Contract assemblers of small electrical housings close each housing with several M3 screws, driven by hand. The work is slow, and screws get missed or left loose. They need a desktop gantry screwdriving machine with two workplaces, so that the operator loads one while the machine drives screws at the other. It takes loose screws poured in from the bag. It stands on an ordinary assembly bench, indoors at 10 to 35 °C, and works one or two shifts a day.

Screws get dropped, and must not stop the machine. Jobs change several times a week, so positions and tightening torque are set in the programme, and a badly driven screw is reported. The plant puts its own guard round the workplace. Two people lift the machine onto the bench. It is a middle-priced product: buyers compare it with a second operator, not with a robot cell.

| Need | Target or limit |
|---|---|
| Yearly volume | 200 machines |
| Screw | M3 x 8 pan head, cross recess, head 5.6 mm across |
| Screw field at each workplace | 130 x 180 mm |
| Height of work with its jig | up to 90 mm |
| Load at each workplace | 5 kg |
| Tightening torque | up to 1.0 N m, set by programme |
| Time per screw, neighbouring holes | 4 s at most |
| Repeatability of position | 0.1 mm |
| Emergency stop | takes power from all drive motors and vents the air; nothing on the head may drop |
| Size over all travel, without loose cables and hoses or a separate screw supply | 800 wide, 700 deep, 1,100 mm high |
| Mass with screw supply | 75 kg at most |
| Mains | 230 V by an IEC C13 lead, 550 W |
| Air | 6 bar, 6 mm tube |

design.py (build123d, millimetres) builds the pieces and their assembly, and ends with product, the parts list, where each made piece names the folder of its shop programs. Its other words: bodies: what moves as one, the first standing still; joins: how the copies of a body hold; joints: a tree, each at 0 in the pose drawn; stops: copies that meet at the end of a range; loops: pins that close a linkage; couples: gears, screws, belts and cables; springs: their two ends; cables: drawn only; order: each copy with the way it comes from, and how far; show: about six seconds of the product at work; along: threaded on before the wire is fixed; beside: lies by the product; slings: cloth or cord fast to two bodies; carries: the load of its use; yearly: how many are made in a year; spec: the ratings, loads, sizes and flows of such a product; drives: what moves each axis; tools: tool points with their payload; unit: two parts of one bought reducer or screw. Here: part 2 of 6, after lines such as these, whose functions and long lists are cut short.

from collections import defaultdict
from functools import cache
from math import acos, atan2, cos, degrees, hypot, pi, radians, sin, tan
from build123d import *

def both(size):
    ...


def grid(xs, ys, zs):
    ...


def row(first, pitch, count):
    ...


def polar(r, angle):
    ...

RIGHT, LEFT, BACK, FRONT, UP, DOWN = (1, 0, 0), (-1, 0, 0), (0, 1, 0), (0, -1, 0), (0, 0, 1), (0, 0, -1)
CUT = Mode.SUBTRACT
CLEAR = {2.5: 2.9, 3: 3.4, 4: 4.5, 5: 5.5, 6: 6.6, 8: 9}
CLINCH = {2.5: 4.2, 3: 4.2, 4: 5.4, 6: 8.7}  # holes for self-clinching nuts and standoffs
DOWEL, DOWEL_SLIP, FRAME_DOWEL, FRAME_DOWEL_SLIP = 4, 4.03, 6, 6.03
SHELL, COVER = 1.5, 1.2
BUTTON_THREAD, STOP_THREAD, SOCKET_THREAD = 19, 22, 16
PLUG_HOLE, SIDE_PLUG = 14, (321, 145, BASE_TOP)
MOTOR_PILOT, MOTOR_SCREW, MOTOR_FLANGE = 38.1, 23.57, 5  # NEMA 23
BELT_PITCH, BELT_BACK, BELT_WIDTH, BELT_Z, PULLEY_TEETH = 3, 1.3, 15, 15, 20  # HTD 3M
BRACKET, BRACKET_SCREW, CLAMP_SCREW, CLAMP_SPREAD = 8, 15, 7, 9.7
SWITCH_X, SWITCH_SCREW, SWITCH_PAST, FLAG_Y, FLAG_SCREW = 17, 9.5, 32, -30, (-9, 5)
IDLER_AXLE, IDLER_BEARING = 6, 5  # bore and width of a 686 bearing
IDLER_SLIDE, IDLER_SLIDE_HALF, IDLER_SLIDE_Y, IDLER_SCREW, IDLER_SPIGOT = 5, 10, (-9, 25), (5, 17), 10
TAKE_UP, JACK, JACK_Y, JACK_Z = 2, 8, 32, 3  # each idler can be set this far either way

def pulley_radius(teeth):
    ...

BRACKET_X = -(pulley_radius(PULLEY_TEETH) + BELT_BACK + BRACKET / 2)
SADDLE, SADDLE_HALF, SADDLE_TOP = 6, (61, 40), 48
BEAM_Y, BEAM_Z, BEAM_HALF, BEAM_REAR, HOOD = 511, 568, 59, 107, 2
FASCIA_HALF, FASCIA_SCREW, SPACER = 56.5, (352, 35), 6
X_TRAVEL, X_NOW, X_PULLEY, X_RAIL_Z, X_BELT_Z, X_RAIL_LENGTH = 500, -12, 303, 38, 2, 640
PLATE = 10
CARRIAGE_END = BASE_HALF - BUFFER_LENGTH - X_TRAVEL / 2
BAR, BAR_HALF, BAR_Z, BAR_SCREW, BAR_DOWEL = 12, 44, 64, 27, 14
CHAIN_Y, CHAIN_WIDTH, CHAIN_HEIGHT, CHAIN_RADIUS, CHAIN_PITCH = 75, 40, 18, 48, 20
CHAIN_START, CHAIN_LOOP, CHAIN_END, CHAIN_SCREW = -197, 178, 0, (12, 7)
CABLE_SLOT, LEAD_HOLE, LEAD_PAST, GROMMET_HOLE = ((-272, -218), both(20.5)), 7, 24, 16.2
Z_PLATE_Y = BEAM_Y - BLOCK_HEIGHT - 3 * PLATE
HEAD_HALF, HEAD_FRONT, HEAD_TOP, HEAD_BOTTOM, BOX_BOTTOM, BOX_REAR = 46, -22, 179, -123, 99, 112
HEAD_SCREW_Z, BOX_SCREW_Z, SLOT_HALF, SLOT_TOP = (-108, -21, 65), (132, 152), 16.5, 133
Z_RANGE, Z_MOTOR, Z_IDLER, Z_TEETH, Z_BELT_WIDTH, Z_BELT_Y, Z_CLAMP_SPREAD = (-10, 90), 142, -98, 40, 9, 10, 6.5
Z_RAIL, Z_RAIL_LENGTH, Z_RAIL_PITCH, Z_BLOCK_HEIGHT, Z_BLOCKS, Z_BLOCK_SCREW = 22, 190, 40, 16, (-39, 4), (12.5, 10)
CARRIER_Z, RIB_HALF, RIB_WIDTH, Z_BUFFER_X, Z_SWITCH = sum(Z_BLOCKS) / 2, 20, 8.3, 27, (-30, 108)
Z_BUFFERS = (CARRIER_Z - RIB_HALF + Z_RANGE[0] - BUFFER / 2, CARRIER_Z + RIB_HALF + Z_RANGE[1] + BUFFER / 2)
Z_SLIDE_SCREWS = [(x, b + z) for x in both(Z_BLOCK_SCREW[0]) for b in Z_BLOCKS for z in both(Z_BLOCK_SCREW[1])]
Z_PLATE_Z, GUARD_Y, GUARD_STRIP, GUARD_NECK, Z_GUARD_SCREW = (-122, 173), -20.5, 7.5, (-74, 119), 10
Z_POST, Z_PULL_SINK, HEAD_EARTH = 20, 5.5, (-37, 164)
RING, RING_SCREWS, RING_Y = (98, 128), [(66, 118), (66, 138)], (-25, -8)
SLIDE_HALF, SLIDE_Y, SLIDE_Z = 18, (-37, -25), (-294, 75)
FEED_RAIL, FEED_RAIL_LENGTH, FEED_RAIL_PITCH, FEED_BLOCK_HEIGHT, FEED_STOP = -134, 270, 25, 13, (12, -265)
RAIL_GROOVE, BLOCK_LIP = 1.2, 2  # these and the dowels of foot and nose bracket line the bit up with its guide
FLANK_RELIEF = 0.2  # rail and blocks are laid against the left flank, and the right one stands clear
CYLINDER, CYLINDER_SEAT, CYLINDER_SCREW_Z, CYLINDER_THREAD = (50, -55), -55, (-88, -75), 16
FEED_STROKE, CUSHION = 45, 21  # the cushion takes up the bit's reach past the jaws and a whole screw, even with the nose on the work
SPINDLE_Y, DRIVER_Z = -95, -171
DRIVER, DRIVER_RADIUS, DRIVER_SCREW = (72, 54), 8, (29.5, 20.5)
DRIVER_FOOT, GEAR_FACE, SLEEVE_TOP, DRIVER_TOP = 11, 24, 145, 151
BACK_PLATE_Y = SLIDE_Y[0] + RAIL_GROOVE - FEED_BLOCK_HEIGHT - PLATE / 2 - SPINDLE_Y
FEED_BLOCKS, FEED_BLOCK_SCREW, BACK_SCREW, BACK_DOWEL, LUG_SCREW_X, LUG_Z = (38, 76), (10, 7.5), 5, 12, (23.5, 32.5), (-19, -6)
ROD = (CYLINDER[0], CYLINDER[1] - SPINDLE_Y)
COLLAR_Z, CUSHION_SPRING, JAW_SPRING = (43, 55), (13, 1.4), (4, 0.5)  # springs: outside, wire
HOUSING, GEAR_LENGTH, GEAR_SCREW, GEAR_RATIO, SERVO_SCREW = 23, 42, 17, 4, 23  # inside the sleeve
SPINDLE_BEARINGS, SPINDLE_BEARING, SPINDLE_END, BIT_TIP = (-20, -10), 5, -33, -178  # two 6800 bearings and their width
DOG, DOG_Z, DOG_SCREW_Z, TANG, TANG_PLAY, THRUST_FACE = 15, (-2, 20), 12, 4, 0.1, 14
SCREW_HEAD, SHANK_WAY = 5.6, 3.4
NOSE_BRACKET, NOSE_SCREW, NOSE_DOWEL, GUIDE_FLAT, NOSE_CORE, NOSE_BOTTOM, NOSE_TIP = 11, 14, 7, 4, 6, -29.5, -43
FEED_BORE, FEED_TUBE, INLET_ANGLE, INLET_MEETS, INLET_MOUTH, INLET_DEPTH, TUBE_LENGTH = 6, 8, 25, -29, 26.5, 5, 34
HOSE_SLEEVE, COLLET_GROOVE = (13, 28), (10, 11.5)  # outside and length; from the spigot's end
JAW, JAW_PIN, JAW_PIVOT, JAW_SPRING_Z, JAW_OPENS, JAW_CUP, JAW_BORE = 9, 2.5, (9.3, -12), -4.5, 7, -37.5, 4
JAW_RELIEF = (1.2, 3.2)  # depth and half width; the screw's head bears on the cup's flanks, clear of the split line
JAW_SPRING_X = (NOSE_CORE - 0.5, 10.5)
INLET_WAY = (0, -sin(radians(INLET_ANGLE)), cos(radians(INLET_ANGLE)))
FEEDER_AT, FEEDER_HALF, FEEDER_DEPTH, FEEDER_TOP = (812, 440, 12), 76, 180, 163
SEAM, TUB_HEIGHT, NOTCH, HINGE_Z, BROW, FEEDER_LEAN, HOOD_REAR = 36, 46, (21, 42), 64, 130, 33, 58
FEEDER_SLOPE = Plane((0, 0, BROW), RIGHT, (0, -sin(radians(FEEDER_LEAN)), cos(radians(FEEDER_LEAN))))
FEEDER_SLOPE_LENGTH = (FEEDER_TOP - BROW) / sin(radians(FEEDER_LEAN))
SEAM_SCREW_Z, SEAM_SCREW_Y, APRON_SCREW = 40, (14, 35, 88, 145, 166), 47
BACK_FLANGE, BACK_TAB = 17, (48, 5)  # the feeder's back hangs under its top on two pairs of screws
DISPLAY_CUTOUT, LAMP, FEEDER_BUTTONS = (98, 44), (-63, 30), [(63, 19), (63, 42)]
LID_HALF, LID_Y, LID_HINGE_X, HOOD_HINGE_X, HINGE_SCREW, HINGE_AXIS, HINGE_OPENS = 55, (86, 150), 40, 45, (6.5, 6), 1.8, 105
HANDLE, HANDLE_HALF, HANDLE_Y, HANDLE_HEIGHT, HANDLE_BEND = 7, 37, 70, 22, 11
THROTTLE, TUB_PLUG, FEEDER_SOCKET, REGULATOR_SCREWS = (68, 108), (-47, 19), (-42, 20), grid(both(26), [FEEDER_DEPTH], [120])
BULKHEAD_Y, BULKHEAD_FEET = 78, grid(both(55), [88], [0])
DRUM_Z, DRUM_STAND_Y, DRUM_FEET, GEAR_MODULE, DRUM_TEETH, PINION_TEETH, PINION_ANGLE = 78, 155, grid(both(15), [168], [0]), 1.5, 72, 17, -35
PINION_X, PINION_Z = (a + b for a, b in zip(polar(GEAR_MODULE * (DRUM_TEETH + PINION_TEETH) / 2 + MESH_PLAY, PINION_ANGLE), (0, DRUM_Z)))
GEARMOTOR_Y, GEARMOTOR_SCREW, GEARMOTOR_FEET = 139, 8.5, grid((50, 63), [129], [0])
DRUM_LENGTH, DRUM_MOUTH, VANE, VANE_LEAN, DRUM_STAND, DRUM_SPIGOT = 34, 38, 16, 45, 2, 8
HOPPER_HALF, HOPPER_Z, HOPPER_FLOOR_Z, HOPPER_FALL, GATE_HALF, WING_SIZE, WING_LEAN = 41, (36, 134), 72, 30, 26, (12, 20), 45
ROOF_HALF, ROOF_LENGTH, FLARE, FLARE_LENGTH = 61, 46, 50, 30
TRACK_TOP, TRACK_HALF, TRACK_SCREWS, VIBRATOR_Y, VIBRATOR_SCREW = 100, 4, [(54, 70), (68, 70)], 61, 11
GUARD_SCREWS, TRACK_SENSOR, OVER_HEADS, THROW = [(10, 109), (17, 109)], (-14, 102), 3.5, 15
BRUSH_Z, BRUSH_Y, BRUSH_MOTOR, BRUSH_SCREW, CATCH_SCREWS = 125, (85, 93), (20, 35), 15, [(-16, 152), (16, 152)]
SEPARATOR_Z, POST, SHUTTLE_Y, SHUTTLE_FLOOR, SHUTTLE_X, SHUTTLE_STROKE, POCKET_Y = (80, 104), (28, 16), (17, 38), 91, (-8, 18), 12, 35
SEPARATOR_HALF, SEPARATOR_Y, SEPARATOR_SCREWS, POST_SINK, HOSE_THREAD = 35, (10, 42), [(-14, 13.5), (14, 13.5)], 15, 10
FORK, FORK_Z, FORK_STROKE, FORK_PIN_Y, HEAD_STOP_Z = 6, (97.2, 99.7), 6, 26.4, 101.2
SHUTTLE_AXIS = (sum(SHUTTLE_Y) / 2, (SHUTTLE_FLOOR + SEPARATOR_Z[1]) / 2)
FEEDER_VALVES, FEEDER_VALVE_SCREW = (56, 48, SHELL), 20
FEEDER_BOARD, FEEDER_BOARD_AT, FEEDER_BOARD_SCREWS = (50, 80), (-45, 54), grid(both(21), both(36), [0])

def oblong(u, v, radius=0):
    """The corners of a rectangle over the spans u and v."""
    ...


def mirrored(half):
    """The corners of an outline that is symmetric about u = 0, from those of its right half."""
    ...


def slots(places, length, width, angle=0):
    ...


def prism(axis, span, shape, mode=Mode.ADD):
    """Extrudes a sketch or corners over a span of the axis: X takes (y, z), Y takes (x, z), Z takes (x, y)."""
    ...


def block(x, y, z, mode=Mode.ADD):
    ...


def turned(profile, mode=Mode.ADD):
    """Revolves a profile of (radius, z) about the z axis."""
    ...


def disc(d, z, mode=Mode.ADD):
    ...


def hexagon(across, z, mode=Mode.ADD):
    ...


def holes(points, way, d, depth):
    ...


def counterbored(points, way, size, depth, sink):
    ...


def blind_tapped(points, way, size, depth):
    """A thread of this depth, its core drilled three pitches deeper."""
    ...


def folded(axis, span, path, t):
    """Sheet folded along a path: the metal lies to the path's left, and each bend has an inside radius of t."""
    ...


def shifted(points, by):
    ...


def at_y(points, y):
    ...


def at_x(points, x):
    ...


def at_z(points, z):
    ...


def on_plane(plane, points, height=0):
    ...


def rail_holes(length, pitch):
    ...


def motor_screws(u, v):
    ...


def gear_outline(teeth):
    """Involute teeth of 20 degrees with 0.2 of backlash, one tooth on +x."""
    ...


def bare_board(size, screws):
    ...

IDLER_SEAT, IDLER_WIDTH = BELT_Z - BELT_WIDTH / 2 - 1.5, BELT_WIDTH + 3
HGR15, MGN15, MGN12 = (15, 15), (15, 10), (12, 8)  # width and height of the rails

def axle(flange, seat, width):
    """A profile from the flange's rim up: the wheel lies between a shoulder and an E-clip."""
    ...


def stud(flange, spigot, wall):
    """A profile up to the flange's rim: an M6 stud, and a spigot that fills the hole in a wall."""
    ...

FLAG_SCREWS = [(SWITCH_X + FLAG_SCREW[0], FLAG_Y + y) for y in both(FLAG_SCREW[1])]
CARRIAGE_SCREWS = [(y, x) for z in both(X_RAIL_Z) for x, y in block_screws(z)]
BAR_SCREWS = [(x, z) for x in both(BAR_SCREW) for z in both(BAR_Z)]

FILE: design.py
BAR_DOWELS = [(BAR_DOWEL, BAR_Z), (-BAR_DOWEL, -BAR_Z)]


@cache
def make_carriage():
    """The origin is in the middle of its rear face."""
    top, shoulder = BAR_Z + BAR / 2, FASCIA_HALF
    with BuildPart() as carriage:
        right = [(BAR_HALF, -top, 2), (BAR_HALF, -shoulder, 7), (CARRIAGE_END, -shoulder, 3), (CARRIAGE_END, shoulder, 3), (BAR_HALF, shoulder, 7), (BAR_HALF, top, 2)]
        prism("Y", (-PLATE, 0), mirrored(right))
        counterbored(at_y(CARRIAGE_SCREWS + [(x, X_BELT_Z - BRACKET_X) for x in both(BRACKET_SCREW)], -PLATE), BACK, 4, PLATE, PLATE - SADDLE)
        holes(at_y([(y, X_BELT_Z - x) for x, y in FLAG_SCREWS], 0), FRONT, 3, PLATE)
        holes(at_y(BAR_SCREWS, 0), FRONT, 5, PLATE)
        holes(at_y(BAR_DOWELS, 0), FRONT, DOWEL, PLATE)
    return carriage.part


@cache
def make_carriage_bar():
    with BuildPart() as bar:
        prism("Y", both(PLATE / 2), oblong(both(BAR_HALF), both(BAR / 2), 2))
        holes(grid(both(BAR_SCREW), [-PLATE / 2], [0]), BACK, CLEAR[5], PLATE)
        holes([(BAR_DOWEL, -PLATE / 2, 0)], BACK, DOWEL_SLIP, PLATE)
    return bar.part


# ---------------------------------------------------------------- Z unit

HEAD_IN = HEAD_HALF - COVER
Z_RAIL_SCREWS = [(0, Z_RAIL + z) for z in rail_holes(Z_RAIL_LENGTH, Z_RAIL_PITCH)]
Z_SWITCH_SCREWS = [(Z_SWITCH[0], Z_SWITCH[1] + z) for z in both(SWITCH_SCREW)]
Z_SWITCH_LEAD = (-33.5, 125)
Z_BELT_BACK = pulley_radius(Z_TEETH) + BELT_BACK
Z_CLAMP_SCREWS = [(-Z_BELT_Y + y, CARRIER_Z + z) for y in both(Z_CLAMP_SPREAD) for z in both(CLAMP_SCREW)]
Z_PULL_SCREW = (0, PLATE / 2, Z_PLATE_Z[0])


def head_screws(x, heights):
    return grid([x], [PLATE / 2], heights)


def guard_screws(z):
    return grid(both(Z_GUARD_SCREW), [PLATE / 2], [z])


@cache
def make_z_plate():
    with BuildPart() as plate:
        prism("Y", (0, PLATE), oblong(both(HEAD_IN), Z_PLATE_Z, 2))
        holes(at_y(Z_RAIL_SCREWS + Z_SWITCH_SCREWS, 0), BACK, 3, PLATE)
        holes([(0, 0, Z_MOTOR)], BACK, MOTOR_PILOT + 0.1, PLATE)
        holes(at_y(motor_screws(0, Z_MOTOR) + [(Z_BUFFER_X, z) for z in Z_BUFFERS] + [HEAD_EARTH], 0), BACK, 4, PLATE)
        prism("Y", (0, PLATE), slots([(0, Z_IDLER)], IDLER_SPIGOT + 2 * TAKE_UP, IDLER_SPIGOT, 90), CUT)
        prism("Y", (0, PLATE), oblong(both(6.2), [Z_PLATE_Z[0] + z for z in both(Z_PULL_SINK)], 3.2), CUT)  # for the head of the idler's screw
        holes([Z_PULL_SCREW], UP, CLEAR[3], Z_IDLER - Z_PLATE_Z[0])
        counterbored(at_y(BAR_SCREWS, 0), BACK, 5, PLATE, 5.2)
        holes(at_y(BAR_DOWELS, 0), BACK, DOWEL_SLIP, PLATE)
        holes(at_y([Z_SWITCH_LEAD], 0), BACK, 5.5, PLATE)
        for x, way in ((HEAD_IN, LEFT), (-HEAD_IN, RIGHT)):
            blind_tapped(head_screws(x, HEAD_SCREW_Z + BOX_SCREW_Z), way, 3, 6.5)
        for z, way in zip(Z_PLATE_Z, (UP, DOWN)):
            blind_tapped(guard_screws(z), way, 3, 6.5)
    return plate.part


@cache
def make_z_carrier():
    """Lies on the two blocks; its pad reaches round the guard and through the cover, its rib takes the belt and its fin trips the home switch."""
    near, far, edge, fin = -Z_BLOCK_HEIGHT, HEAD_FRONT + COVER + 0.8, Z_BELT_BACK + RIB_WIDTH, Z_SWITCH[0]
    low, high = Z_BLOCKS[0] - 21, Z_BLOCKS[1] + 21
    with BuildPart() as carrier:
        prism("Y", (far, near), [(-16, low), (edge, low), (edge, high), (fin - 1, high), (fin - 1, high - 20), (-16, high - 20, 7)])
        prism("Y", (SLIDE_Y[1], far), oblong(both(SLOT_HALF - 1), (low, high)))
        block(both(GUARD_STRIP + 1), (SLIDE_Y[1], GUARD_Y + SHELL + 0.8), (low, high), CUT)
        block((Z_BELT_BACK, edge), (near, -0.5), (CARRIER_Z - RIB_HALF, CARRIER_Z + RIB_HALF))
        block((fin - 1, fin + 1), (near, -7), (high - 20, high))
        prism("Y", (far, near), slots([(Z_BELT_BACK - 2.25, CARRIER_Z)], 36, 4.5, 90), CUT)
        holes(at_y(Z_SLIDE_SCREWS, near), FRONT, CLEAR[3], near - SLIDE_Y[1])
        holes(at_x(Z_CLAMP_SCREWS, edge), LEFT, CLEAR[3], RIB_WIDTH)
    return carrier.part


@cache
def make_z_guard():
    """Its strip fills the middle of the cover's slot, and its ends shut in pulley and idler."""
    half, low, high = HEAD_IN - 1.5, Z_PLATE_Z[0] - SHELL, Z_PLATE_Z[1] + SHELL
    with BuildPart() as guard:
        folded("X", both(half), [(PLATE, high), (GUARD_Y, high), (GUARD_Y, low), (PLATE, low)], SHELL)  # ends
        for side in both(1):
            prism("Y", (GUARD_Y, GUARD_Y + SHELL), oblong(sorted((side * GUARD_STRIP, side * 2 * half)), GUARD_NECK, 3), CUT)
        holes(guard_screws(low), UP, CLEAR[3], high - low)
        holes([Z_PULL_SCREW], DOWN, 4, SHELL)  # a key reaches the idler's screw
    return guard.part


@cache
def make_z_cover():
    tangent = 2 * COVER
    with BuildPart() as cover:
        folded("Z", (HEAD_BOTTOM, HEAD_TOP - tangent), [(-HEAD_HALF, PLATE), (-HEAD_HALF, HEAD_FRONT), (HEAD_HALF, HEAD_FRONT), (HEAD_HALF, PLATE)], COVER)
        block(both(HEAD_HALF), (-0.3, PLATE), (BOX_BOTTOM - 0.3, HEAD_TOP), CUT)
        folded("X", both(HEAD_HALF - tangent), [(-0.3, HEAD_TOP), (HEAD_FRONT, HEAD_TOP), (HEAD_FRONT, HEAD_TOP - 10)], COVER)
        block(both(HEAD_HALF), (HEAD_FRONT + tangent, -0.3), (HEAD_TOP - COVER, HEAD_TOP))
        prism("Y", (HEAD_FRONT, HEAD_FRONT + COVER), oblong(both(SLOT_HALF), (HEAD_BOTTOM - 10, SLOT_TOP), 2), CUT)
        holes(head_screws(-HEAD_HALF, HEAD_SCREW_Z), RIGHT, CLEAR[3], 2 * HEAD_HALF)
    return cover.part


BOX_WINDOW = ((-42.5, -28.5), (112, 171))


@cache
def make_motor_box():
    tangent = 2 * COVER
    vents = [(77 + y, 138 + 11 * k) for k in range(-2, 3) for y in row(-9.5 * (2 - abs(k)), 19, 3 - abs(k))]
    with BuildPart() as box:
        folded("Y", (0, BOX_REAR - tangent), [(HEAD_HALF, BOX_BOTTOM), (HEAD_HALF, HEAD_TOP), (-HEAD_HALF, HEAD_TOP), (-HEAD_HALF, BOX_BOTTOM)], COVER)
        folded("X", both(HEAD_HALF - tangent), [(BOX_REAR, BOX_BOTTOM), (BOX_REAR, HEAD_TOP), (BOX_REAR - 10, HEAD_TOP)], COVER)
        block(both(HEAD_HALF), (BOX_REAR - COVER, BOX_REAR), (BOX_BOTTOM, HEAD_TOP - tangent))
        holes(at_x(vents, -HEAD_HALF), RIGHT, 5, 2 * HEAD_HALF)
        holes(head_screws(-HEAD_HALF, BOX_SCREW_Z), RIGHT, CLEAR[3], 2 * HEAD_HALF)
        prism("Y", (BOX_REAR - COVER, BOX_REAR), oblong(*BOX_WINDOW, 5), CUT)  # for cables
    return box.part


@cache
def make_box_floor():
    with BuildPart() as floor:
        prism("Z", (0, COVER), oblong(both(HEAD_IN), (PLATE + 0.3, BOX_REAR - COVER), 1))
    return floor.part


CHAIN_SHELF = BEAM_HALF + 2 * CHAIN_RADIUS
HEAD_CHAIN_Y = BEAM_Y + CHAIN_Y - Z_PLATE_Y
MOVING_CHAIN_SCREWS = [(CHAIN_END + CHAIN_SCREW[0], HEAD_CHAIN_Y + y) for y in both(CHAIN_SCREW[1])]


@cache
def make_chain_bracket():
    with BuildPart() as bracket:
        folded("X", (CHAIN_END, CHAIN_END + 40), [(HEAD_CHAIN_Y + CHAIN_WIDTH / 2, CHAIN_SHELF), (BOX_REAR, CHAIN_SHELF), (BOX_REAR, CHAIN_SHELF - 25)], SHELL)
        holes(at_z(MOVING_CHAIN_SCREWS, CHAIN_SHELF), DOWN, CLINCH[3], SHELL)
    return bracket.part


@cache
def make_ring_bracket():
    with BuildPart() as bracket:
        folded("Z", (RING[1] - 17, BOX_SCREW_Z[1] + 5), [(HEAD_HALF, PLATE + 1), (HEAD_HALF, RING_Y[1]), (RING_SCREWS[0][0] + 7, RING_Y[1])], SHELL)
        block((HEAD_HALF + 2 * SHELL + 1, RING[0]), (RING_Y[1], RING_Y[1] + SHELL), (RING[1] + 17, HEAD_TOP), CUT)
        holes(head_screws(HEAD_HALF, BOX_SCREW_Z), RIGHT, CLEAR[3], SHELL)
        holes(at_y(RING_SCREWS, RING_Y[1]), BACK, CLINCH[3], SHELL)
    return bracket.part


FEED_RAIL_SCREWS = [(0, FEED_RAIL + z) for z in rail_holes(FEED_RAIL_LENGTH, FEED_RAIL_PITCH)[::2]]
NOSE_SCREWS = [(x, SLIDE_Z[0] + NOSE_BRACKET / 2) for x in both(NOSE_SCREW)]
NOSE_DOWELS = [(x, NOSE_SCREWS[0][1]) for x in both(NOSE_DOWEL)]
SLIDE = SLIDE_Y[1] - SLIDE_Y[0]


@cache
def make_z_slide():
    front, groove = SLIDE_Y[0], MGN12[0] + FLANK_RELIEF
    with BuildPart() as slide:
        prism("Y", SLIDE_Y, oblong(both(SLIDE_HALF), SLIDE_Z, 1))
        prism("Y", (front, front + RAIL_GROOVE), slots([(FLANK_RELIEF / 2, FEED_RAIL)], FEED_RAIL_LENGTH + groove, groove, 90), CUT)
        holes(at_y(NOSE_DOWELS, front), BACK, DOWEL, SLIDE)
        counterbored(at_y(Z_SLIDE_SCREWS + [(-Z_BLOCK_SCREW[0], 43), (Z_BLOCK_SCREW[0], 60)], front), BACK, 3, SLIDE, 4.5)
        holes(at_y(FEED_RAIL_SCREWS + NOSE_SCREWS + [(Z_BLOCK_SCREW[0], 28)], front), BACK, 3, SLIDE)
        holes(at_y([FEED_STOP], front), BACK, 4, SLIDE)
        blind_tapped(grid([SLIDE_HALF], [sum(SLIDE_Y) / 2], CYLINDER_SCREW_Z), LEFT, 4, 10)
    return slide.part


@cache
def make_cylinder_bracket():
    (x, y), (front, rear), low = CYLINDER, SLIDE_Y, CYLINDER_SEAT - BRACKET
    with BuildPart() as bracket:
        prism("Z", (low, CYLINDER_SEAT), [(SLIDE_HALF, rear), (SLIDE_HALF, front - 4), (x - 10, y - 13, 8), (x + 13, y - 13, 10), (x + 13, y + 13, 10), (x - 10, rear, 8)])
        block((SLIDE_HALF, SLIDE_HALF + BRACKET), SLIDE_Y, (CYLINDER_SCREW_Z[0] - 6, low))
        holes([(x, y, low)], UP, CYLINDER_THREAD + 0.2, BRACKET)
        holes(grid([SLIDE_HALF], [sum(SLIDE_Y) / 2], CYLINDER_SCREW_Z), RIGHT, CLEAR[4], BRACKET)
    return bracket.part


# ---------------------------------------------------------------- driver

DRIVER_OUTLINE = oblong(both(DRIVER[0] / 2), both(DRIVER[1] / 2), DRIVER_RADIUS)
DRIVER_SCREWS = [(x, y) for x in both(DRIVER_SCREW[0]) for y in both(DRIVER_SCREW[1])]
GEAR_SCREWS = [polar(GEAR_SCREW, a) for a in range(45, 360, 90)]
SERVO_SCREWS = [polar(SERVO_SCREW, a) for a in (45, 225)]
BACK_PLATE_SCREWS = [(x, b + z) for x in both(FEED_BLOCK_SCREW[0]) for b in FEED_BLOCKS for z in both(FEED_BLOCK_SCREW[1])]
FOOT_SCREWS = [(x, BACK_PLATE_Y) for x in both(BACK_SCREW)]
FOOT_DOWELS = [(x, BACK_PLATE_Y) for x in both(BACK_DOWEL)]
LUG_SCREWS = [(x, ROD[1]) for x in LUG_SCREW_X]
HOUSING_FLANGE = (30, 4)
BEARING_TOP, BEARING_GAP = SPINDLE_BEARINGS[1] + SPINDLE_BEARING, SPINDLE_BEARINGS[1] - SPINDLE_BEARINGS[0] - SPINDLE_BEARING


@cache
def make_back_plate():
    """Its left lip lies on the datum sides of the two blocks."""
    z, rear, half = (DRIVER_FOOT, FEED_BLOCKS[1] + 18), PLATE / 2, GUIDE_BLOCKS["MGN12"][1] / 2
    with BuildPart() as plate:
        block(both(16), (-rear, rear + BLOCK_LIP), z)
        block((-half, half + FLANK_RELIEF), (rear, rear + BLOCK_LIP), z, CUT)
        counterbored(at_y(BACK_PLATE_SCREWS, -rear), BACK, 3, PLATE, 3)
        blind_tapped(grid(both(BACK_SCREW), [0], [DRIVER_FOOT]), UP, 4, 11)
        holes(grid(both(BACK_DOWEL), [0], [DRIVER_FOOT]), UP, DOWEL, 7)
    return plate.part


@cache
def make_driver_foot():
    half, front, rear = DRIVER[0] / 2 + 1, -DRIVER[1] / 2 - 1, BACK_PLATE_Y + 7
    with BuildPart() as foot:
        prism("Z", (0, DRIVER_FOOT), [(half, front, DRIVER_RADIUS), (half, rear, 2), (-16, rear, 2), (-16, -front, 7), (-half, -front, DRIVER_RADIUS), (-half, front, DRIVER_RADIUS)])
        disc(HOUSING, (0, DRIVER_FOOT), CUT)
        disc(HOUSING_FLANGE[0] + 0.4, (DRIVER_FOOT - HOUSING_FLANGE[1], DRIVER_FOOT), CUT)
        counterbored(at_z(DRIVER_SCREWS, 0), UP, 3, DRIVER_FOOT, 3.5)
        counterbored(at_z(FOOT_SCREWS, 0), UP, 4, DRIVER_FOOT, 4.4)
        holes(at_z(LUG_SCREWS, 0), UP, 4, DRIVER_FOOT)
        holes(at_z(FOOT_DOWELS, 0), UP, DOWEL_SLIP, DRIVER_FOOT)
    return foot.part


@cache
def make_lower_cap():
    with BuildPart() as cap:
        prism("Z", (DRIVER_FOOT, GEAR_FACE), DRIVER_OUTLINE)
        disc(HOUSING, (DRIVER_FOOT, THRUST_FACE), CUT)  # the step takes the spindle's thrust
        disc(DOG + 1, (THRUST_FACE, GEAR_FACE), CUT)
        disc(26.1, (GEAR_FACE - 2.5, GEAR_FACE), CUT)  # the gearbox's pilot
        holes(at_z(DRIVER_SCREWS, DRIVER_FOOT), UP, CLEAR[3], GEAR_FACE - DRIVER_FOOT)
        counterbored(at_z(GEAR_SCREWS, DRIVER_FOOT), UP, 4, GEAR_FACE - DRIVER_FOOT, 4.4)
    return cap.part


def sleeve_hollow():
    x, y = DRIVER[0] / 2 - 3, DRIVER[1] / 2 - 3
    boss_x, boss_y = DRIVER_SCREW[0] - 4, DRIVER_SCREW[1] - 4
    return mirrored([(boss_x, -y, 1), (boss_x, -boss_y, 3), (x, -boss_y, 1), (x, boss_y, 1), (boss_x, boss_y, 3), (boss_x, y, 1)])


@cache
def make_sleeve():
    with BuildPart() as sleeve:
        prism("Z", (GEAR_FACE, SLEEVE_TOP), DRIVER_OUTLINE)
        prism("Z", (GEAR_FACE, SLEEVE_TOP), sleeve_hollow(), CUT)
        blind_tapped(at_z(DRIVER_SCREWS, GEAR_FACE), UP, 3, 11)
        blind_tapped(at_z(DRIVER_SCREWS, SLEEVE_TOP), DOWN, 3, 9)
    return sleeve.part


@cache
def make_upper_cap():
    with BuildPart() as cap:
        prism("Z", (0, DRIVER_TOP - SLEEVE_TOP), DRIVER_OUTLINE)
        disc(SOCKET_THREAD + 0.2, (0, DRIVER_TOP - SLEEVE_TOP), CUT)
        counterbored(at_z(DRIVER_SCREWS, DRIVER_TOP - SLEEVE_TOP), DOWN, 3, DRIVER_TOP - SLEEVE_TOP, 3.2)
    return cap.part


@cache
def make_spindle_housing():
    r, (flange, thick), seat = HOUSING / 2 - 0.02, HOUSING_FLANGE, SPINDLE_BEARINGS[0]
    top, low = THRUST_FACE - 0.5, DRIVER_FOOT - thick
    with BuildPart() as housing:
        turned([(7.5, -35), (8.5, -35), (9, -34.5), (9, -23), (r - 0.5, -23), (r, -22.5), (r, low), (flange / 2, low), (flange / 2, DRIVER_FOOT), (r, DRIVER_FOOT),
                (r, top - 0.5), (r - 0.5, top), (10, top), (9.505, top - 0.5), (9.505, seat), (7.5, seat)])  # H7 seat for two 6800 bearings
    return housing.part


def outer_spacer(length):
    with BuildPart() as spacer:
        turned([(8, 0), (9.45, 0), (9.45, length), (8, length)])
    return spacer.part


@cache
def make_bearing_spacer():
    return outer_spacer(BEARING_GAP)


@cache
def make_thrust_ring():
    return outer_spacer(THRUST_FACE - BEARING_TOP)


@cache
def make_spindle():
    """The bit's thrust goes from its collar through both bearings and the thrust ring to the lower cap; its tang takes only torque."""
    r, collar, groove = 5.003, SPINDLE_BEARINGS[0], BEARING_TOP + 1.1  # k5 journal
    root, top = DOG_Z[0] - 0.5, DOG_Z[0] + TANG - 0.5
    with BuildPart() as spindle:
        turned([(0, SPINDLE_END), (5.7, SPINDLE_END), (6.2, SPINDLE_END + 0.5), (6.2, collar), (r, collar), (r, BEARING_TOP), (4.7, BEARING_TOP), (4.7, groove),
                (r, groove), (r, top - 0.5), (4.5, top), (0, top)])
        for side in both(1):
            block((side * TANG / 2, side * 6), both(6), (root, top), CUT)
        blind_tapped([(0, 0, SPINDLE_END)], UP, 6, 10)
    return spindle.part


@cache
def make_drive_dog():
    """Sits on the gearbox's shaft; the spindle's tang floats in its slot."""
    r, (low, top) = DOG / 2, DOG_Z
    with BuildPart() as dog:
        turned([(0, low), (r - 0.5, low), (r, low + 0.5), (r, top - 0.5), (r - 0.5, top), (0, top)])
        holes([(0, 0, top)], DOWN, SHAFT, 17)
        block(both(TANG / 2 + TANG_PLAY), both(r), (low, low + TANG), CUT)
        holes([(r, 0, DOG_SCREW_Z)], LEFT, 4, r)
    return dog.part

@cache
def make_lug():
    low, high = LUG_Z
    with BuildPart() as lug:
        prism("Z", (low, 0), [(LUG_SCREW_X[0] - 5.5, ROD[1] - 9, 2), (ROD[0] + 9, ROD[1] - 9, 8), (ROD[0] + 9, ROD[1] + 9, 8), (LUG_SCREW_X[0] - 5.5, ROD[1] + 9, 2)])
        block((LUG_SCREW_X[1] + 5.5, ROD[0] + 9), (ROD[1] - 9, ROD[1] + 9), (high, 0), CUT)
        holes([(*ROD, low)], UP, 8.2, high - low)
        counterbored(at_z(LUG_SCREWS, low), UP, 4, -low, 11)
    return lug.part


@cache
def make_push_rod():
    """Its collar bears on the cushion spring, and its step ends the cushion's travel."""
    (low, high), (collar, top) = LUG_Z, COLLAR_Z
    with BuildPart() as rod:
        turned([(0, low - 10), (2.3, low - 10), (3, low - 9.3), (3, low - 1.5), (2.3, low - 1.5), (2.3, low), (4, low), (4, high + CUSHION), (4.8, high + CUSHION),
                (4.8, collar), (7, collar), (7, top - 0.5), (6.5, top), (0, top)])
        blind_tapped([(0, 0, top)], DOWN, 6, 9)
    return rod.part


def coil(outside, wire, length):
    with BuildPart() as spring:
        disc(outside, (0, length))
        disc(outside - 2 * wire, (0, length), CUT)
    return spring.part


@cache
def make_cushion_spring():
    return coil(*CUSHION_SPRING, COLLAR_Z[0] - LUG_Z[1])


@cache
def make_return_spring():
    """On the piston rod, inside the stroke sleeve; it holds up the driver when the air is vented."""
    return coil(*RETURN_SPRING, RETURN_TOP - CYLINDER_TOP)


# ---------------------------------------------------------------- nose

NOSE_REAR = SLIDE_Y[0] - SPINDLE_Y


def along_inlet(distance):
    return tuple(Vector(0, 0, INLET_MEETS) + Vector(INLET_WAY) * distance)


@cache
def make_nose_bracket():
    with BuildPart() as bracket:
        prism("Z", (0, NOSE_BRACKET), mirrored([(8, -8, 7), (8, NOSE_REAR - 10, 3), (SLIDE_HALF, NOSE_REAR - 10, 0.2), (SLIDE_HALF, NOSE_REAR, 1)]))
        disc(10, (0, NOSE_BRACKET), CUT)
        holes(grid(both(NOSE_SCREW), [NOSE_REAR], [NOSE_BRACKET / 2]), FRONT, CLEAR[3], 10)
        holes(grid(both(NOSE_DOWEL), [NOSE_REAR], [NOSE_BRACKET / 2]), FRONT, DOWEL_SLIP, 7)
        holes([(-8, 0, NOSE_BRACKET / 2)], RIGHT, 3, 8)
    return bracket.part


@cache
def make_bit_guide():
    with BuildPart() as guide:
        turned([(1.9, -6), (3.6, -6), (4.015, -5.3), (4.015, 0), (4.98, 0), (4.98, 15.5), (4.5, 16), (1.9, 16)])
        block((-5, -GUIDE_FLAT), both(5), [NOSE_BRACKET / 2 + z for z in both(2)], CUT)  # the set screw's flat holds and clocks the nose
    return guide.part


@cache
def make_nose():
    _, y, z = along_inlet(INLET_MOUTH)
    dy, dz = polar(1, INLET_ANGLE)
    near, far = (y + 5.5 * dy, z + 5.5 * dz), (y - 6.5 * dy, z - 6.5 * dz)
    with BuildPart() as nose:
        prism("X", both(NOSE_CORE), [(8, 0), (near[0], 0), (*near, 2.6), far, (-7, NOSE_BOTTOM), (5, NOSE_BOTTOM), (8, -19)])
        for side in both(1):
            block(both(12.5), (side * (JAW / 2 + 0.1), side * 8), (-18, -7))  # ears for the jaws' pins
        disc(FEED_BORE, (NOSE_BOTTOM, 0), CUT)
        disc(8, (-6.5, 0), CUT)
        holes([along_inlet(0)], INLET_WAY, FEED_BORE, INLET_MOUTH)
        holes([along_inlet(INLET_MOUTH - INLET_DEPTH)], INLET_WAY, FEED_TUBE, INLET_DEPTH)
        holes(grid(both(JAW_PIVOT[0]), [-8], [JAW_PIVOT[1]]), BACK, JAW_PIN, 16)
        for x, way in ((NOSE_CORE, LEFT), (-NOSE_CORE, RIGHT)):
            holes([(x, 0, JAW_SPRING_Z)], way, JAW_SPRING[0] + 0.2, NOSE_CORE - JAW_SPRING_X[0])
    return nose.part


@cache
def make_jaw(width=JAW):
    """Shut, it lies on the side of the nose; open, its tail does. An M3 x 8 in its cup stands 3.6 out of the tip."""
    x, z = JAW_PIVOT
    tail, reach = -1, 12.5
    back = x + (NOSE_CORE - x + (tail - z) * sin(radians(JAW_OPENS))) / cos(radians(JAW_OPENS))
    under = NOSE_BOTTOM - 0.5
    with BuildPart() as jaw:
        prism("Y", both(width / 2), [(0.05, NOSE_TIP), (3.8, NOSE_TIP), (reach, -20, 5), (reach, tail, 2), (back, tail), (NOSE_CORE, -20), (NOSE_CORE, under, 0.5), (0.05, under)])
        holes([(x, -width / 2, z)], BACK, JAW_PIN + 0.2, width)
        holes([(NOSE_CORE, 0, JAW_SPRING_Z)], RIGHT, JAW_SPRING[0] + 0.2, JAW_SPRING_X[1] - NOSE_CORE)
        prism("Z", (NOSE_TIP, under), oblong(both(JAW_RELIEF[0]), both(JAW_RELIEF[1]), 0.5), CUT)
        disc(JAW_BORE, (NOSE_TIP, under), CUT)
        disc(FEED_BORE, (JAW_CUP, under), CUT)
        with Locations((0, 0, JAW_CUP)):
            Sphere(FEED_BORE / 2, rotation=(0, 0, 180), mode=CUT)
    return jaw.part


@cache
def make_jaw_spring():
    return coil(*JAW_SPRING, JAW_SPRING_X[1] - JAW_SPRING_X[0])


@cache
def make_feed_spigot():
    """Both mouths are countersunk, so that no head catches; the collet of the hose's union holds in its groove."""
    r, bore, end = FEED_TUBE / 2 + 0.015, FEED_BORE / 2, TUBE_LENGTH
    high, low = (end - z for z in COLLET_GROOVE)
    with BuildPart() as spigot:
        turned([(bore, 0.4), (bore + 0.4, 0), (r - 0.3, 0), (r, 0.6), (r, low), (3.65, low), (3.65, high), (r, high),  # groove
                (r, end - 0.6), (r - 0.3, end), (bore + 0.4, end), (bore, end - 0.4)])
    return spigot.part


# ---------------------------------------------------------------- feeder

TUB_HALF, TUB_REAR = FEEDER_HALF - SHELL, FEEDER_DEPTH - SHELL
SEAM_SCREWS = [(y, SEAM_SCREW_Z) for y in SEAM_SCREW_Y]
APRON_SCREWS = [(x, SEAM_SCREW_Z) for x in both(APRON_SCREW)]
FLOOR_SCREWS = BULKHEAD_FEET + DRUM_FEET + GEARMOTOR_FEET
UNIT_SCREWS = grid(both(VIBRATOR_SCREW), [VIBRATOR_Y], [0]) + at_z(shifted(grid([0], both(FEEDER_VALVE_SCREW), [0]), FEEDER_VALVES), 0)
POSTS = [(x, POST[1]) for x in both(POST[0])]
CHEEK = [(14, HINGE_Z), (HOOD_REAR, FEEDER_TOP - 2 * SHELL)]  # the seam between hood and case
HANDLE_FEET = grid(both(HANDLE_HALF), [HANDLE_Y], [FEEDER_TOP])
TOP_SCREWS = grid([x + a for x in both(BACK_TAB[0]) for a in both(BACK_TAB[1])], [FEEDER_DEPTH - BACK_FLANGE / 2], [FEEDER_TOP])
REGULATOR_LEAD = (60, 104)


def hinge_screws(hinge_x, line, side):
    return [(x + a, line + side * HINGE_SCREW[1]) for x in both(hinge_x) for a in both(HINGE_SCREW[0])]


@cache
def make_feeder_tub():
    tangent = 2 * SHELL
    with BuildPart() as tub:
        folded("Y", (SHELL + tangent, TUB_REAR - tangent), [(-TUB_HALF, TUB_HEIGHT), (-TUB_HALF, 0), (TUB_HALF, 0), (TUB_HALF, TUB_HEIGHT)], SHELL)
        folded("X", both(TUB_HALF - tangent), [(SHELL, TUB_HEIGHT), (SHELL, 0), (TUB_REAR, 0), (TUB_REAR, TUB_HEIGHT)], SHELL)
        for wall in ((SHELL, 2 * SHELL), (TUB_REAR - SHELL, TUB_REAR)):
            block(both(TUB_HALF), wall, (tangent, TUB_HEIGHT))
        block(both(NOTCH[0]), (0, NOTCH[1]), (0, SEAM), CUT)
        holes(at_x(SEAM_SCREWS, -TUB_HALF), RIGHT, CLINCH[3], 2 * TUB_HALF)
        holes(at_y(APRON_SCREWS, SHELL), BACK, CLINCH[3], TUB_REAR)
        holes(at_y([TUB_PLUG], SHELL), BACK, PLUG_HOLE, SHELL)
        holes(at_y([FEEDER_SOCKET], TUB_REAR), FRONT, SOCKET_THREAD + 0.2, SHELL)
        holes(FLOOR_SCREWS + UNIT_SCREWS, UP, CLEAR[3], SHELL)
        holes(at_z(POSTS, 0), UP, CLEAR[4], SHELL)
    return tub.part


@cache
def make_notch_liner():
    half, rear = NOTCH[0] + SHELL, NOTCH[1] + SHELL
    with BuildPart() as liner:
        folded("Z", (SHELL, SEAM), [(half, 3 * SHELL), (half, rear), (-half, rear), (-half, 3 * SHELL)], SHELL)
    return liner.part


@cache
def make_apron():
    with BuildPart() as apron:
        prism("Y", (0, SHELL), oblong(both(FEEDER_HALF), (SEAM, HINGE_Z - 0.2), 1))
        holes(at_y(APRON_SCREWS, 0), BACK, CLEAR[3], SHELL)
        holes(at_y(hinge_screws(HOOD_HINGE_X, HINGE_Z, -1), 0), BACK, CLINCH[2.5], SHELL)
        holes(grid((57, 68), [0], [50]), BACK, 7, SHELL)  # spare ways for air lines
    return apron.part


@cache
def make_feeder_back():
    under, tangent = FEEDER_TOP - SHELL, 2 * SHELL
    with BuildPart() as back:
        folded("X", both(TUB_HALF - tangent), [(FEEDER_DEPTH, SEAM), (FEEDER_DEPTH, under), (FEEDER_DEPTH - BACK_FLANGE, under)], SHELL)
        block(both(TUB_HALF - 0.2), (TUB_REAR, FEEDER_DEPTH), (SEAM, under - tangent))
        holes(at_z(TOP_SCREWS, under), DOWN, CLINCH[3], SHELL)
        holes(at_y(APRON_SCREWS, FEEDER_DEPTH), FRONT, CLEAR[3], SHELL)
        holes(REGULATOR_SCREWS, FRONT, CLINCH[3], SHELL)
        holes(at_y([REGULATOR_LEAD], FEEDER_DEPTH), FRONT, GROMMET_HOLE, SHELL)
    return back.part


@cache
def make_feeder_case():
    with BuildPart() as case:
        folded("Y", (SHELL + 0.2, FEEDER_DEPTH), [(FEEDER_HALF, SEAM), (FEEDER_HALF, FEEDER_TOP), (-FEEDER_HALF, FEEDER_TOP), (-FEEDER_HALF, SEAM)], SHELL)
        prism("X", both(FEEDER_HALF), [(0, HINGE_Z), *CHEEK, (HOOD_REAR, FEEDER_TOP), (0, FEEDER_TOP)], CUT)
        prism("Z", (FEEDER_TOP - SHELL, FEEDER_TOP), oblong(both(LID_HALF + 0.5), (LID_Y[0] - 0.5, LID_Y[1] + 0.25), 2), CUT)
        holes(at_x(SEAM_SCREWS, -FEEDER_HALF), RIGHT, CLEAR[3], 2 * FEEDER_HALF)
        holes(at_z(hinge_screws(LID_HINGE_X, LID_Y[1], 1), FEEDER_TOP), DOWN, CLINCH[2.5], SHELL)
        holes(HANDLE_FEET, DOWN, CLEAR[4], SHELL)
        holes(at_x([THROTTLE], -FEEDER_HALF), RIGHT, 10.2, SHELL)
        holes(TOP_SCREWS, DOWN, CLEAR[3], SHELL)
    return case.part


@cache
def make_feeder_hood():
    tangent, (low, high) = 2 * SHELL, CHEEK
    crest, bottom = FEEDER_SLOPE_LENGTH * cos(radians(FEEDER_LEAN)), HINGE_Z + 0.3
    drop = (SHELL + 0.3) / cos(radians(FEEDER_LEAN))
    top = [(HOOD_REAR - 0.3, FEEDER_TOP), (crest, FEEDER_TOP)]
    start = FEEDER_SLOPE.from_local_coords((0, 4))
    with BuildPart() as hood:
        folded("X", both(FEEDER_HALF - tangent), top + [(0, BROW), (0, bottom)], SHELL)
        folded("X", both(FEEDER_HALF), top + [(start.Y, start.Z)], SHELL)
        folded("Z", (bottom, BROW - 3), [(-FEEDER_HALF, 10), (-FEEDER_HALF, 0), (FEEDER_HALF, 0), (FEEDER_HALF, 10)], SHELL)
        foot = low[0] + 0.3 * (high[0] - low[0]) / (high[1] - low[1])
        cheek = [(5, bottom), (foot, bottom), high, (crest, high[1]), (5, BROW + 5 * tan(radians(FEEDER_LEAN)) - drop)]
        for wall in ((-FEEDER_HALF, -TUB_HALF), (TUB_HALF, FEEDER_HALF)):
            prism("X", wall, cheek)
        with Locations(FEEDER_SLOPE.location * Pos(0, FEEDER_SLOPE_LENGTH / 2)):
            Box(*DISPLAY_CUTOUT, 2 * SHELL, mode=CUT)
        holes(on_plane(FEEDER_SLOPE, [LAMP] + FEEDER_BUTTONS), -FEEDER_SLOPE.z_dir, 10.2, SHELL)
        holes(at_y(hinge_screws(HOOD_HINGE_X, HINGE_Z, 1), 0), BACK, CLINCH[2.5], SHELL)
    return hood.part


@cache
def make_feeder_lid():
    with BuildPart() as lid:
        prism("Z", (-SHELL, 0), oblong(both(LID_HALF), (LID_Y[0], LID_Y[1] - 0.25), 2))
        holes([(28, LID_Y[0] + 22, 0)], DOWN, 18, SHELL)  # finger hole
        holes(at_z(hinge_screws(LID_HINGE_X, LID_Y[1], -1), 0), DOWN, CLINCH[2.5], SHELL)
    return lid.part


BULKHEAD_BOARD_SCREWS = [(FEEDER_BOARD_AT[0] + x, FEEDER_BOARD_AT[1] + z) for x, z, _ in FEEDER_BOARD_SCREWS]
BULKHEAD_LEADS = [(55, 68), (-58, 128)]
BRUSH_SCREWS = [(x, BRUSH_Z) for x in both(BRUSH_SCREW)]
BULKHEAD_NUTS = GUARD_SCREWS + BRUSH_SCREWS + CATCH_SCREWS + [TRACK_SENSOR]


@cache
def make_bulkhead():
    """Parts the hopper from the works; the lid rests on its top flange."""
    top, lip = FEEDER_TOP - SHELL, BULKHEAD_Y + 16
    with BuildPart() as bulkhead:
        folded("X", both(TUB_HALF - 2 * SHELL), [(lip, top), (BULKHEAD_Y, top), (BULKHEAD_Y, SHELL), (lip, SHELL)], SHELL)
        prism("Y", (BULKHEAD_Y, lip), oblong(both(TRACK_HALF + 1), (TRACK_TOP - 15.5, TRACK_TOP + 5), 1), CUT)
        holes(at_z(BULKHEAD_FEET, SHELL), UP, CLINCH[3], SHELL)
        holes(at_y(BULKHEAD_NUTS + BULKHEAD_BOARD_SCREWS, BULKHEAD_Y), BACK, CLINCH[3], SHELL)
        holes([(0, BULKHEAD_Y, BRUSH_Z)], BACK, 7.2, SHELL)
        holes(at_y(BULKHEAD_LEADS, BULKHEAD_Y), BACK, GROMMET_HOLE, SHELL)
    return bulkhead.part


HOPPER_Y = (BULKHEAD_Y + SHELL, DRUM_STAND_Y - IDLER_SEAT - DRUM_LENGTH - 1)
HOPPER_PLATE = (HOPPER_Y[1] - HOPPER_Y[0] - SHELL - SHELL * sin(radians(HOPPER_FALL))) / cos(radians(HOPPER_FALL))
WING_FOOT = (TRACK_HALF + 1, TRACK_TOP + 0.5)
HOPPER_BACK = HOPPER_Y[1] - SHELL
SILL = HOPPER_FLOOR_Z + (SHELL - (HOPPER_BACK - HOPPER_Y[0]) * sin(radians(HOPPER_FALL))) / cos(radians(HOPPER_FALL))  # where the floor meets the back
FLARE_RUN = sin(radians(FLARE)) / tan(radians(HOPPER_FALL))  # along y for each mm up a cheek or gusset


@cache
def make_hopper():
    """Its back shuts the drum's mouth, but for a gate above the floor and a way for the track."""
    (front, rear), (x, z), (dx, dz) = HOPPER_Y, WING_FOOT, polar(WING_SIZE[0], WING_LEAN)
    sill, lintel = SILL - 0.3, TRACK_TOP - 16
    with BuildPart() as hopper:
        folded("Z", HOPPER_Z, [(HOPPER_HALF, front), (HOPPER_HALF, rear), (-HOPPER_HALF, rear), (-HOPPER_HALF, front)], SHELL)
        prism("Y", (rear - SHELL, rear), mirrored([(GATE_HALF, sill, 2), (GATE_HALF, lintel, 2), (x, lintel), (x, z), (x + dx, z + dz), (x + dx, z + dz + 4, 2)]), CUT)
    return hopper.part


@cache
def make_hopper_plate():
    """The hopper's floor."""
    with BuildPart() as plate:
        prism("Z", (0, SHELL), oblong(both(HOPPER_HALF - SHELL), (0, HOPPER_PLATE), 2))
    return plate.part


@cache
def make_hopper_roof():
    """Covers drum and gears. With the two cheeks it makes a funnel that is 3 mm wider than the filling opening at each side."""
    with BuildPart() as roof:
        prism("Z", (0, SHELL), mirrored([(HOPPER_HALF + 1, 0, 2), (ROOF_HALF, ROOF_LENGTH - 5, 2), (ROOF_HALF, ROOF_LENGTH, 1)]))
    return roof.part


@cache
def make_hopper_cheek():
    foot = HOPPER_BACK - HOPPER_Y[0] - SHELL / sin(radians(HOPPER_FALL))
    with BuildPart() as cheek:
        prism("Z", both(SHELL / 2), [(0, 0, 1), (FLARE_LENGTH, 0, 1), (FLARE_LENGTH, foot + FLARE_LENGTH * FLARE_RUN, 1), (0, foot, 1)])
    return cheek.part


@cache
def make_hopper_gusset():
    """Two of them fill the corners beside the gate, so that the hopper empties."""
    length = (HOPPER_HALF - SHELL - GATE_HALF - 1) / cos(radians(FLARE))
    with BuildPart() as gusset:
        prism("Z", both(SHELL / 2), [(0, 0, 0.5), (length, -length * FLARE_RUN, 0.5), (length, 0, 2.5)])
    return gusset.part


@cache
def make_track_wing():
    """Two of them gather the falling screws onto the track."""
    with BuildPart() as wing:
        prism("Z", (-SHELL, 0), oblong((0, WING_SIZE[0]), both(WING_SIZE[1] / 2), 0.5))
    return wing.part


@cache
def make_drum_stand():
    with BuildPart() as stand:
        folded("X", both(25), [(DRUM_STAND_Y, DRUM_Z + 14), (DRUM_STAND_Y, SHELL), (DRUM_STAND_Y + 19, SHELL)], DRUM_STAND)
        holes([(0, DRUM_STAND_Y, DRUM_Z)], BACK, DRUM_SPIGOT, DRUM_STAND)
        holes(at_z(DRUM_FEET, SHELL), UP, CLINCH[3], DRUM_STAND)
    return stand.part


@cache
def make_drum_axle():
    with BuildPart() as post:
        turned(stud(12, DRUM_SPIGOT - 0.04, DRUM_STAND) + axle(12, IDLER_SEAT, IDLER_WIDTH))
    return post.part


@cache
def make_drum():
    """Its vanes lean forward, so that they keep their screws until they are over the track."""
    inside, lip, hub = 49.5, DRUM_LENGTH - 2, IDLER_WIDTH - 0.3
    with BuildPart() as drum:
        prism("Z", (0, 6), gear_outline(DRUM_TEETH))
        disc(2 * inside + 5, (6, DRUM_LENGTH))
        turned([(7, 3), (inside, 3), (inside, lip), (DRUM_MOUTH, lip), (DRUM_MOUTH, DRUM_LENGTH), (0, DRUM_LENGTH), (0, hub), (7, hub)], CUT)
        with PolarLocations(inside + 1, 8), Locations(Rot(0, 0, 180 - VANE_LEAN)):
            Box(VANE, 2, lip + 1, align=(Align.MIN, Align.CENTER, Align.MIN))
        disc(IDLER_AXLE + 0.3, (0, IDLER_WIDTH), CUT)
    return drum.part


GEARMOTOR_SCREWS = [(PINION_X + x, PINION_Z) for x in both(GEARMOTOR_SCREW)]


@cache
def make_gearmotor_bracket():
    back = GEARMOTOR_Y + 2
    with BuildPart() as bracket:
        folded("X", (PINION_X - 12.5, PINION_X + 14), [(back - 18, SHELL), (back, SHELL), (back, PINION_Z + 6.5)], 2)
        holes([(PINION_X, GEARMOTOR_Y, PINION_Z)], BACK, 7.2, 2)
        holes(at_y(GEARMOTOR_SCREWS, GEARMOTOR_Y), BACK, CLEAR[3], 2)
        holes(at_z(GEARMOTOR_FEET, SHELL), UP, CLINCH[3], 2)
    return bracket.part


@cache
def make_track():
    """The screws hang in its groove by their heads; it ends 1 mm short of the separator."""
    start, end, low = SEPARATOR_Y[1] + 1, DRUM_STAND_Y - 15, TRACK_TOP - 14
    (near, z), (far, _) = TRACK_SCREWS
    with BuildPart() as track:
        prism("X", both(TRACK_HALF), [(start, TRACK_TOP), (start, low), (near - 6, low, 4), (near - 6, z - 6, 2), (far + 6, z - 6, 2), (far + 6, low, 4), (end, low), (end, TRACK_TOP)])
        block(both(SHANK_WAY / 2), (start, end), (TRACK_TOP - 8.5, TRACK_TOP), CUT)
        prism("X", both(TRACK_HALF), slots(TRACK_SCREWS, CLEAR[3] + 2, CLEAR[3], 90), CUT)  # to set its height at the separator
    return track.part


@cache
def make_track_guard():
    """Keeps the heads from riding over each other."""
    with BuildPart() as guard:
        folded("Z", (TRACK_TOP + OVER_HEADS, GUARD_SCREWS[0][1] + 5), [(GUARD_SCREWS[1][0] + 5, BULKHEAD_Y), (-SHELL / 2, BULKHEAD_Y), (-SHELL / 2, SEPARATOR_Y[1] + 3)], SHELL)
        holes(at_y(GUARD_SCREWS, BULKHEAD_Y), FRONT, CLEAR[3], SHELL)
    return guard.part


@cache
def make_separator_post():
    length = SEPARATOR_Z[0] - SHELL
    with BuildPart() as post:
        turned([(0, 0), (4.5, 0), (5, 0.5), (5, length - 0.5), (4.5, length), (0, length)])
        blind_tapped([(0, 0, 0)], UP, 4, 9)
        blind_tapped([(0, 0, length)], DOWN, 4, 9)
    return post.part


OUTLET = (-SHUTTLE_STROKE, POCKET_Y)
POCKET = FEED_BORE + 0.2
HEAD_STOP = (POCKET_Y - (SCREW_HEAD + JAW_PIN) / 2, HEAD_STOP_Z)
CAM_SLOT = Vector(-SHUTTLE_STROKE, -FORK_STROKE)


@cache
def make_separator():
    low, top = SEPARATOR_Z
    with BuildPart() as separator:
        prism("Z", SEPARATOR_Z, oblong(both(SEPARATOR_HALF), SEPARATOR_Y, 2))
        prism("Z", (SHUTTLE_FLOOR, top), oblong((SHUTTLE_X[0] - SHUTTLE_STROKE, SHUTTLE_X[1]), SHUTTLE_Y, 2.6), CUT)
        for half, floor in ((FEED_BORE / 2 + 0.2, TRACK_TOP - 0.2), (2, SHUTTLE_FLOOR)):  # the screw hangs by its head as far as the fork
            block(both(half), (SHUTTLE_Y[1] - 1, SEPARATOR_Y[1]), (floor, top), CUT)
        holes([(*OUTLET, top)], DOWN, FEED_BORE + 2.4, top - SHUTTLE_FLOOR)
        with Locations((*OUTLET, SHUTTLE_FLOOR)):
            CounterSinkHole(FEED_BORE / 2, FEED_BORE / 2 + 1, SHUTTLE_FLOOR - low, 90)
        blind_tapped([(*OUTLET, low)], UP, HOSE_THREAD, 5)
        counterbored(at_z(POSTS, top), DOWN, 4, top - low, POST_SINK)
        blind_tapped(at_z(SEPARATOR_SCREWS, top), DOWN, 3, 7)
        holes([(SEPARATOR_HALF, *SHUTTLE_AXIS)], LEFT, 8, SEPARATOR_HALF - SHUTTLE_X[1] + 3)
    return separator.part


@cache
def make_shuttle():
    """A pin across its groove stops the first screw's head in the pocket, and so keeps the second one out."""
    z = (SHUTTLE_FLOOR, SEPARATOR_Z[1] - 0.1)
    with BuildPart() as shuttle:
        prism("Z", z, oblong(SHUTTLE_X, (SHUTTLE_Y[0] + 0.1, SHUTTLE_Y[1] - 0.1), 3))
        prism("Z", z, slots([(0, POCKET_Y + 3)], POCKET + 6, POCKET, 90), CUT)
        block(both(POCKET / 2), SHUTTLE_Y, (FORK_Z[0], z[1]), CUT)
        holes([(SHUTTLE_X[0], *HEAD_STOP)], RIGHT, JAW_PIN, SHUTTLE_X[1] - SHUTTLE_X[0])
        blind_tapped([(SHUTTLE_X[1], *SHUTTLE_AXIS)], LEFT, 3, 8)
    return shuttle.part


@cache
def make_fork():
    """Rides in the shuttle and carries the screw by its head, until the cover's slot has drawn it out from under it."""
    (low, ledge), top, tip = FORK_Z, SEPARATOR_Z[1] - 0.2, SHUTTLE_Y[1] - 0.1
    front, rear = (FORK_PIN_Y + y for y in both(FORK / 2))
    with BuildPart() as fork:
        prism("X", both(FORK / 2), [(front, low), (tip, low), (tip, ledge), (rear, ledge), (rear, top), (front, top)])
        prism("Z", FORK_Z, slots([(0, POCKET_Y + 3)], SHANK_WAY + 6, SHANK_WAY, 90), CUT)
        holes([(0, FORK_PIN_Y, top)], DOWN, JAW_PIN, top - low)
    return fork.part


@cache
def make_separator_cover():
    middle = Vector(0, FORK_PIN_Y) + CAM_SLOT / 2
    with BuildPart() as cover:
        prism("Z", (0, 3), oblong(both(22), (SEPARATOR_Y[0] - 1.5, SEPARATOR_Y[1]), 2))
        prism("Z", (0, 3), slots([middle], CAM_SLOT.length + 4, JAW_PIN + 0.2, degrees(atan2(FORK_STROKE, SHUTTLE_STROKE))), CUT)
        holes(at_z(SEPARATOR_SCREWS, 0), UP, CLEAR[3], 3)
        holes([(*OUTLET, 0)], UP, 5, 3)
    return cover.part


@cache
def make_feeder_board():
    return bare_board(FEEDER_BOARD, FEEDER_BOARD_SCREWS)


# ---------------------------------------------------------------- standard parts


@cache
def make_cap_screw(d, length):
    head, key = {3: (5.5, 2.5), 4: (7, 3), 5: (8.5, 4), 6: (10, 5), 8: (13, 6)}[d]
    with BuildPart() as screw:
        turned([(0, -length), (0.38 * d, -length), (d / 2, 0.12 * d - length), (d / 2, 0), (head / 2, 0), (head / 2, 0.9 * d), (0.45 * head, d), (0, d)])
        hexagon(key, (0.45 * d, d), CUT)
    return screw.part


@cache
def make_button_screw(d, length):
    head, high, key = {2.5: (4.7, 1.3, 1.5), 3: (5.7, 1.65, 2), 4: (7.6, 2.2, 2.5)}[d]
    with BuildPart() as screw:
        turned([(0, -length), (0.38 * d, -length), (d / 2, 0.12 * d - length), (d / 2, 0), (head / 2, 0), (head / 2, 0.15 * high),
                (0.4 * head, 0.7 * high, high), (0.22 * head + 0.1, high), (0, high)])
        hexagon(key, (0.3 * high, high), CUT)
    return screw.part


@cache
def make_countersunk_screw(d, length):
    with BuildPart() as screw:
        turned([(0, -length), (0.4 * d, -length), (d / 2, 0.1 * d - length), (d / 2, -0.62 * d), (1.12 * d, 0), (0, 0)])
        hexagon(0.625 * d, (-0.45 * d, 0), CUT)
    return screw.part


@cache
def make_set_screw(d, length):
    with BuildPart() as screw:
        turned([(0, -length), (0.38 * d, -length), (d / 2, 0.12 * d - length), (d / 2, 0), (0, 0)])
        hexagon(d / 2, (-0.4 * length, 0), CUT)
    return screw.part


@cache
def make_nut(d, across, high):
    with BuildPart() as nut:
        hexagon(across, (0, high))
        disc(d, (0, high), CUT)
    return nut.part


@cache
def make_lock_nut():
    with BuildPart() as nut:
        hexagon(10, (0, 5.2))
        turned([(0, 5.2), (4.7, 5.2), (4, 7), (0, 7)])
        disc(6, (0, 7), CUT)
    return nut.part


@cache
def make_ring(bore, outside, high):
    with BuildPart() as ring:
        disc(outside, (0, high))
        disc(bore, (0, high), CUT)
    return ring.part


@cache
def make_clinch_nut(d, body, high):
    shank = CLINCH[d]
    with BuildPart() as nut:
        turned([(d / 2, -0.9), (shank / 2, -0.9), (shank / 2, 0), (body / 2, 0), (body / 2, high), (d / 2, high)])
    return nut.part


@cache
def make_dowel(d, length):
    with BuildPart() as dowel:
        turned([(0, 0), (0.4 * d, 0), (d / 2, 0.1 * d), (d / 2, length - 0.1 * d), (0.4 * d, length), (0, length)])
    return dowel.part


@cache
def make_e_clip():
    with BuildPart() as clip:
        add(make_ring(4, 9, 0.7))
        block((0, 5), both(1.6), (0, 0.7), CUT)
    return clip.part


@cache
def make_stud_buffer(d, taper, high, stud, stud_length):
    with BuildPart() as buffer:
        turned([(0, -stud_length), (stud / 2, -stud_length), (stud / 2, 0), (d / 2, 0), (d / 2 - taper, high, 1), (0, high)])
    return buffer.part


@cache
def make_pad_foot():
    with BuildPart() as foot:
        turned([(0, 0), (10, 0), (8.4, -FEEDER_AT[2]), (0, -FEEDER_AT[2])])
    return foot.part


# ---------------------------------------------------------------- bought panel parts; z = 0 is the panel's outer face

SCREEN_BODY, SCREEN_GLASS, SCREEN_FACE, SCREEN_CLAMP_Y = (191, 137, 29), (155, 87), 4, 45
SCREEN_FILM, SCREEN_LAMP = (196, 96), (93, -66)
DISPLAY, DISPLAY_GLASS, DISPLAY_FACE, DISPLAY_LAMP = (105, 54), (82, 40), 3, (0, -23.5)


def bezel(size, glass, high):
    prism("Z", (0, high), oblong(both(size[0] / 2), both(size[1] / 2), high))
    block(both(glass[0] / 2), both(glass[1] / 2), (high - 1, high), CUT)
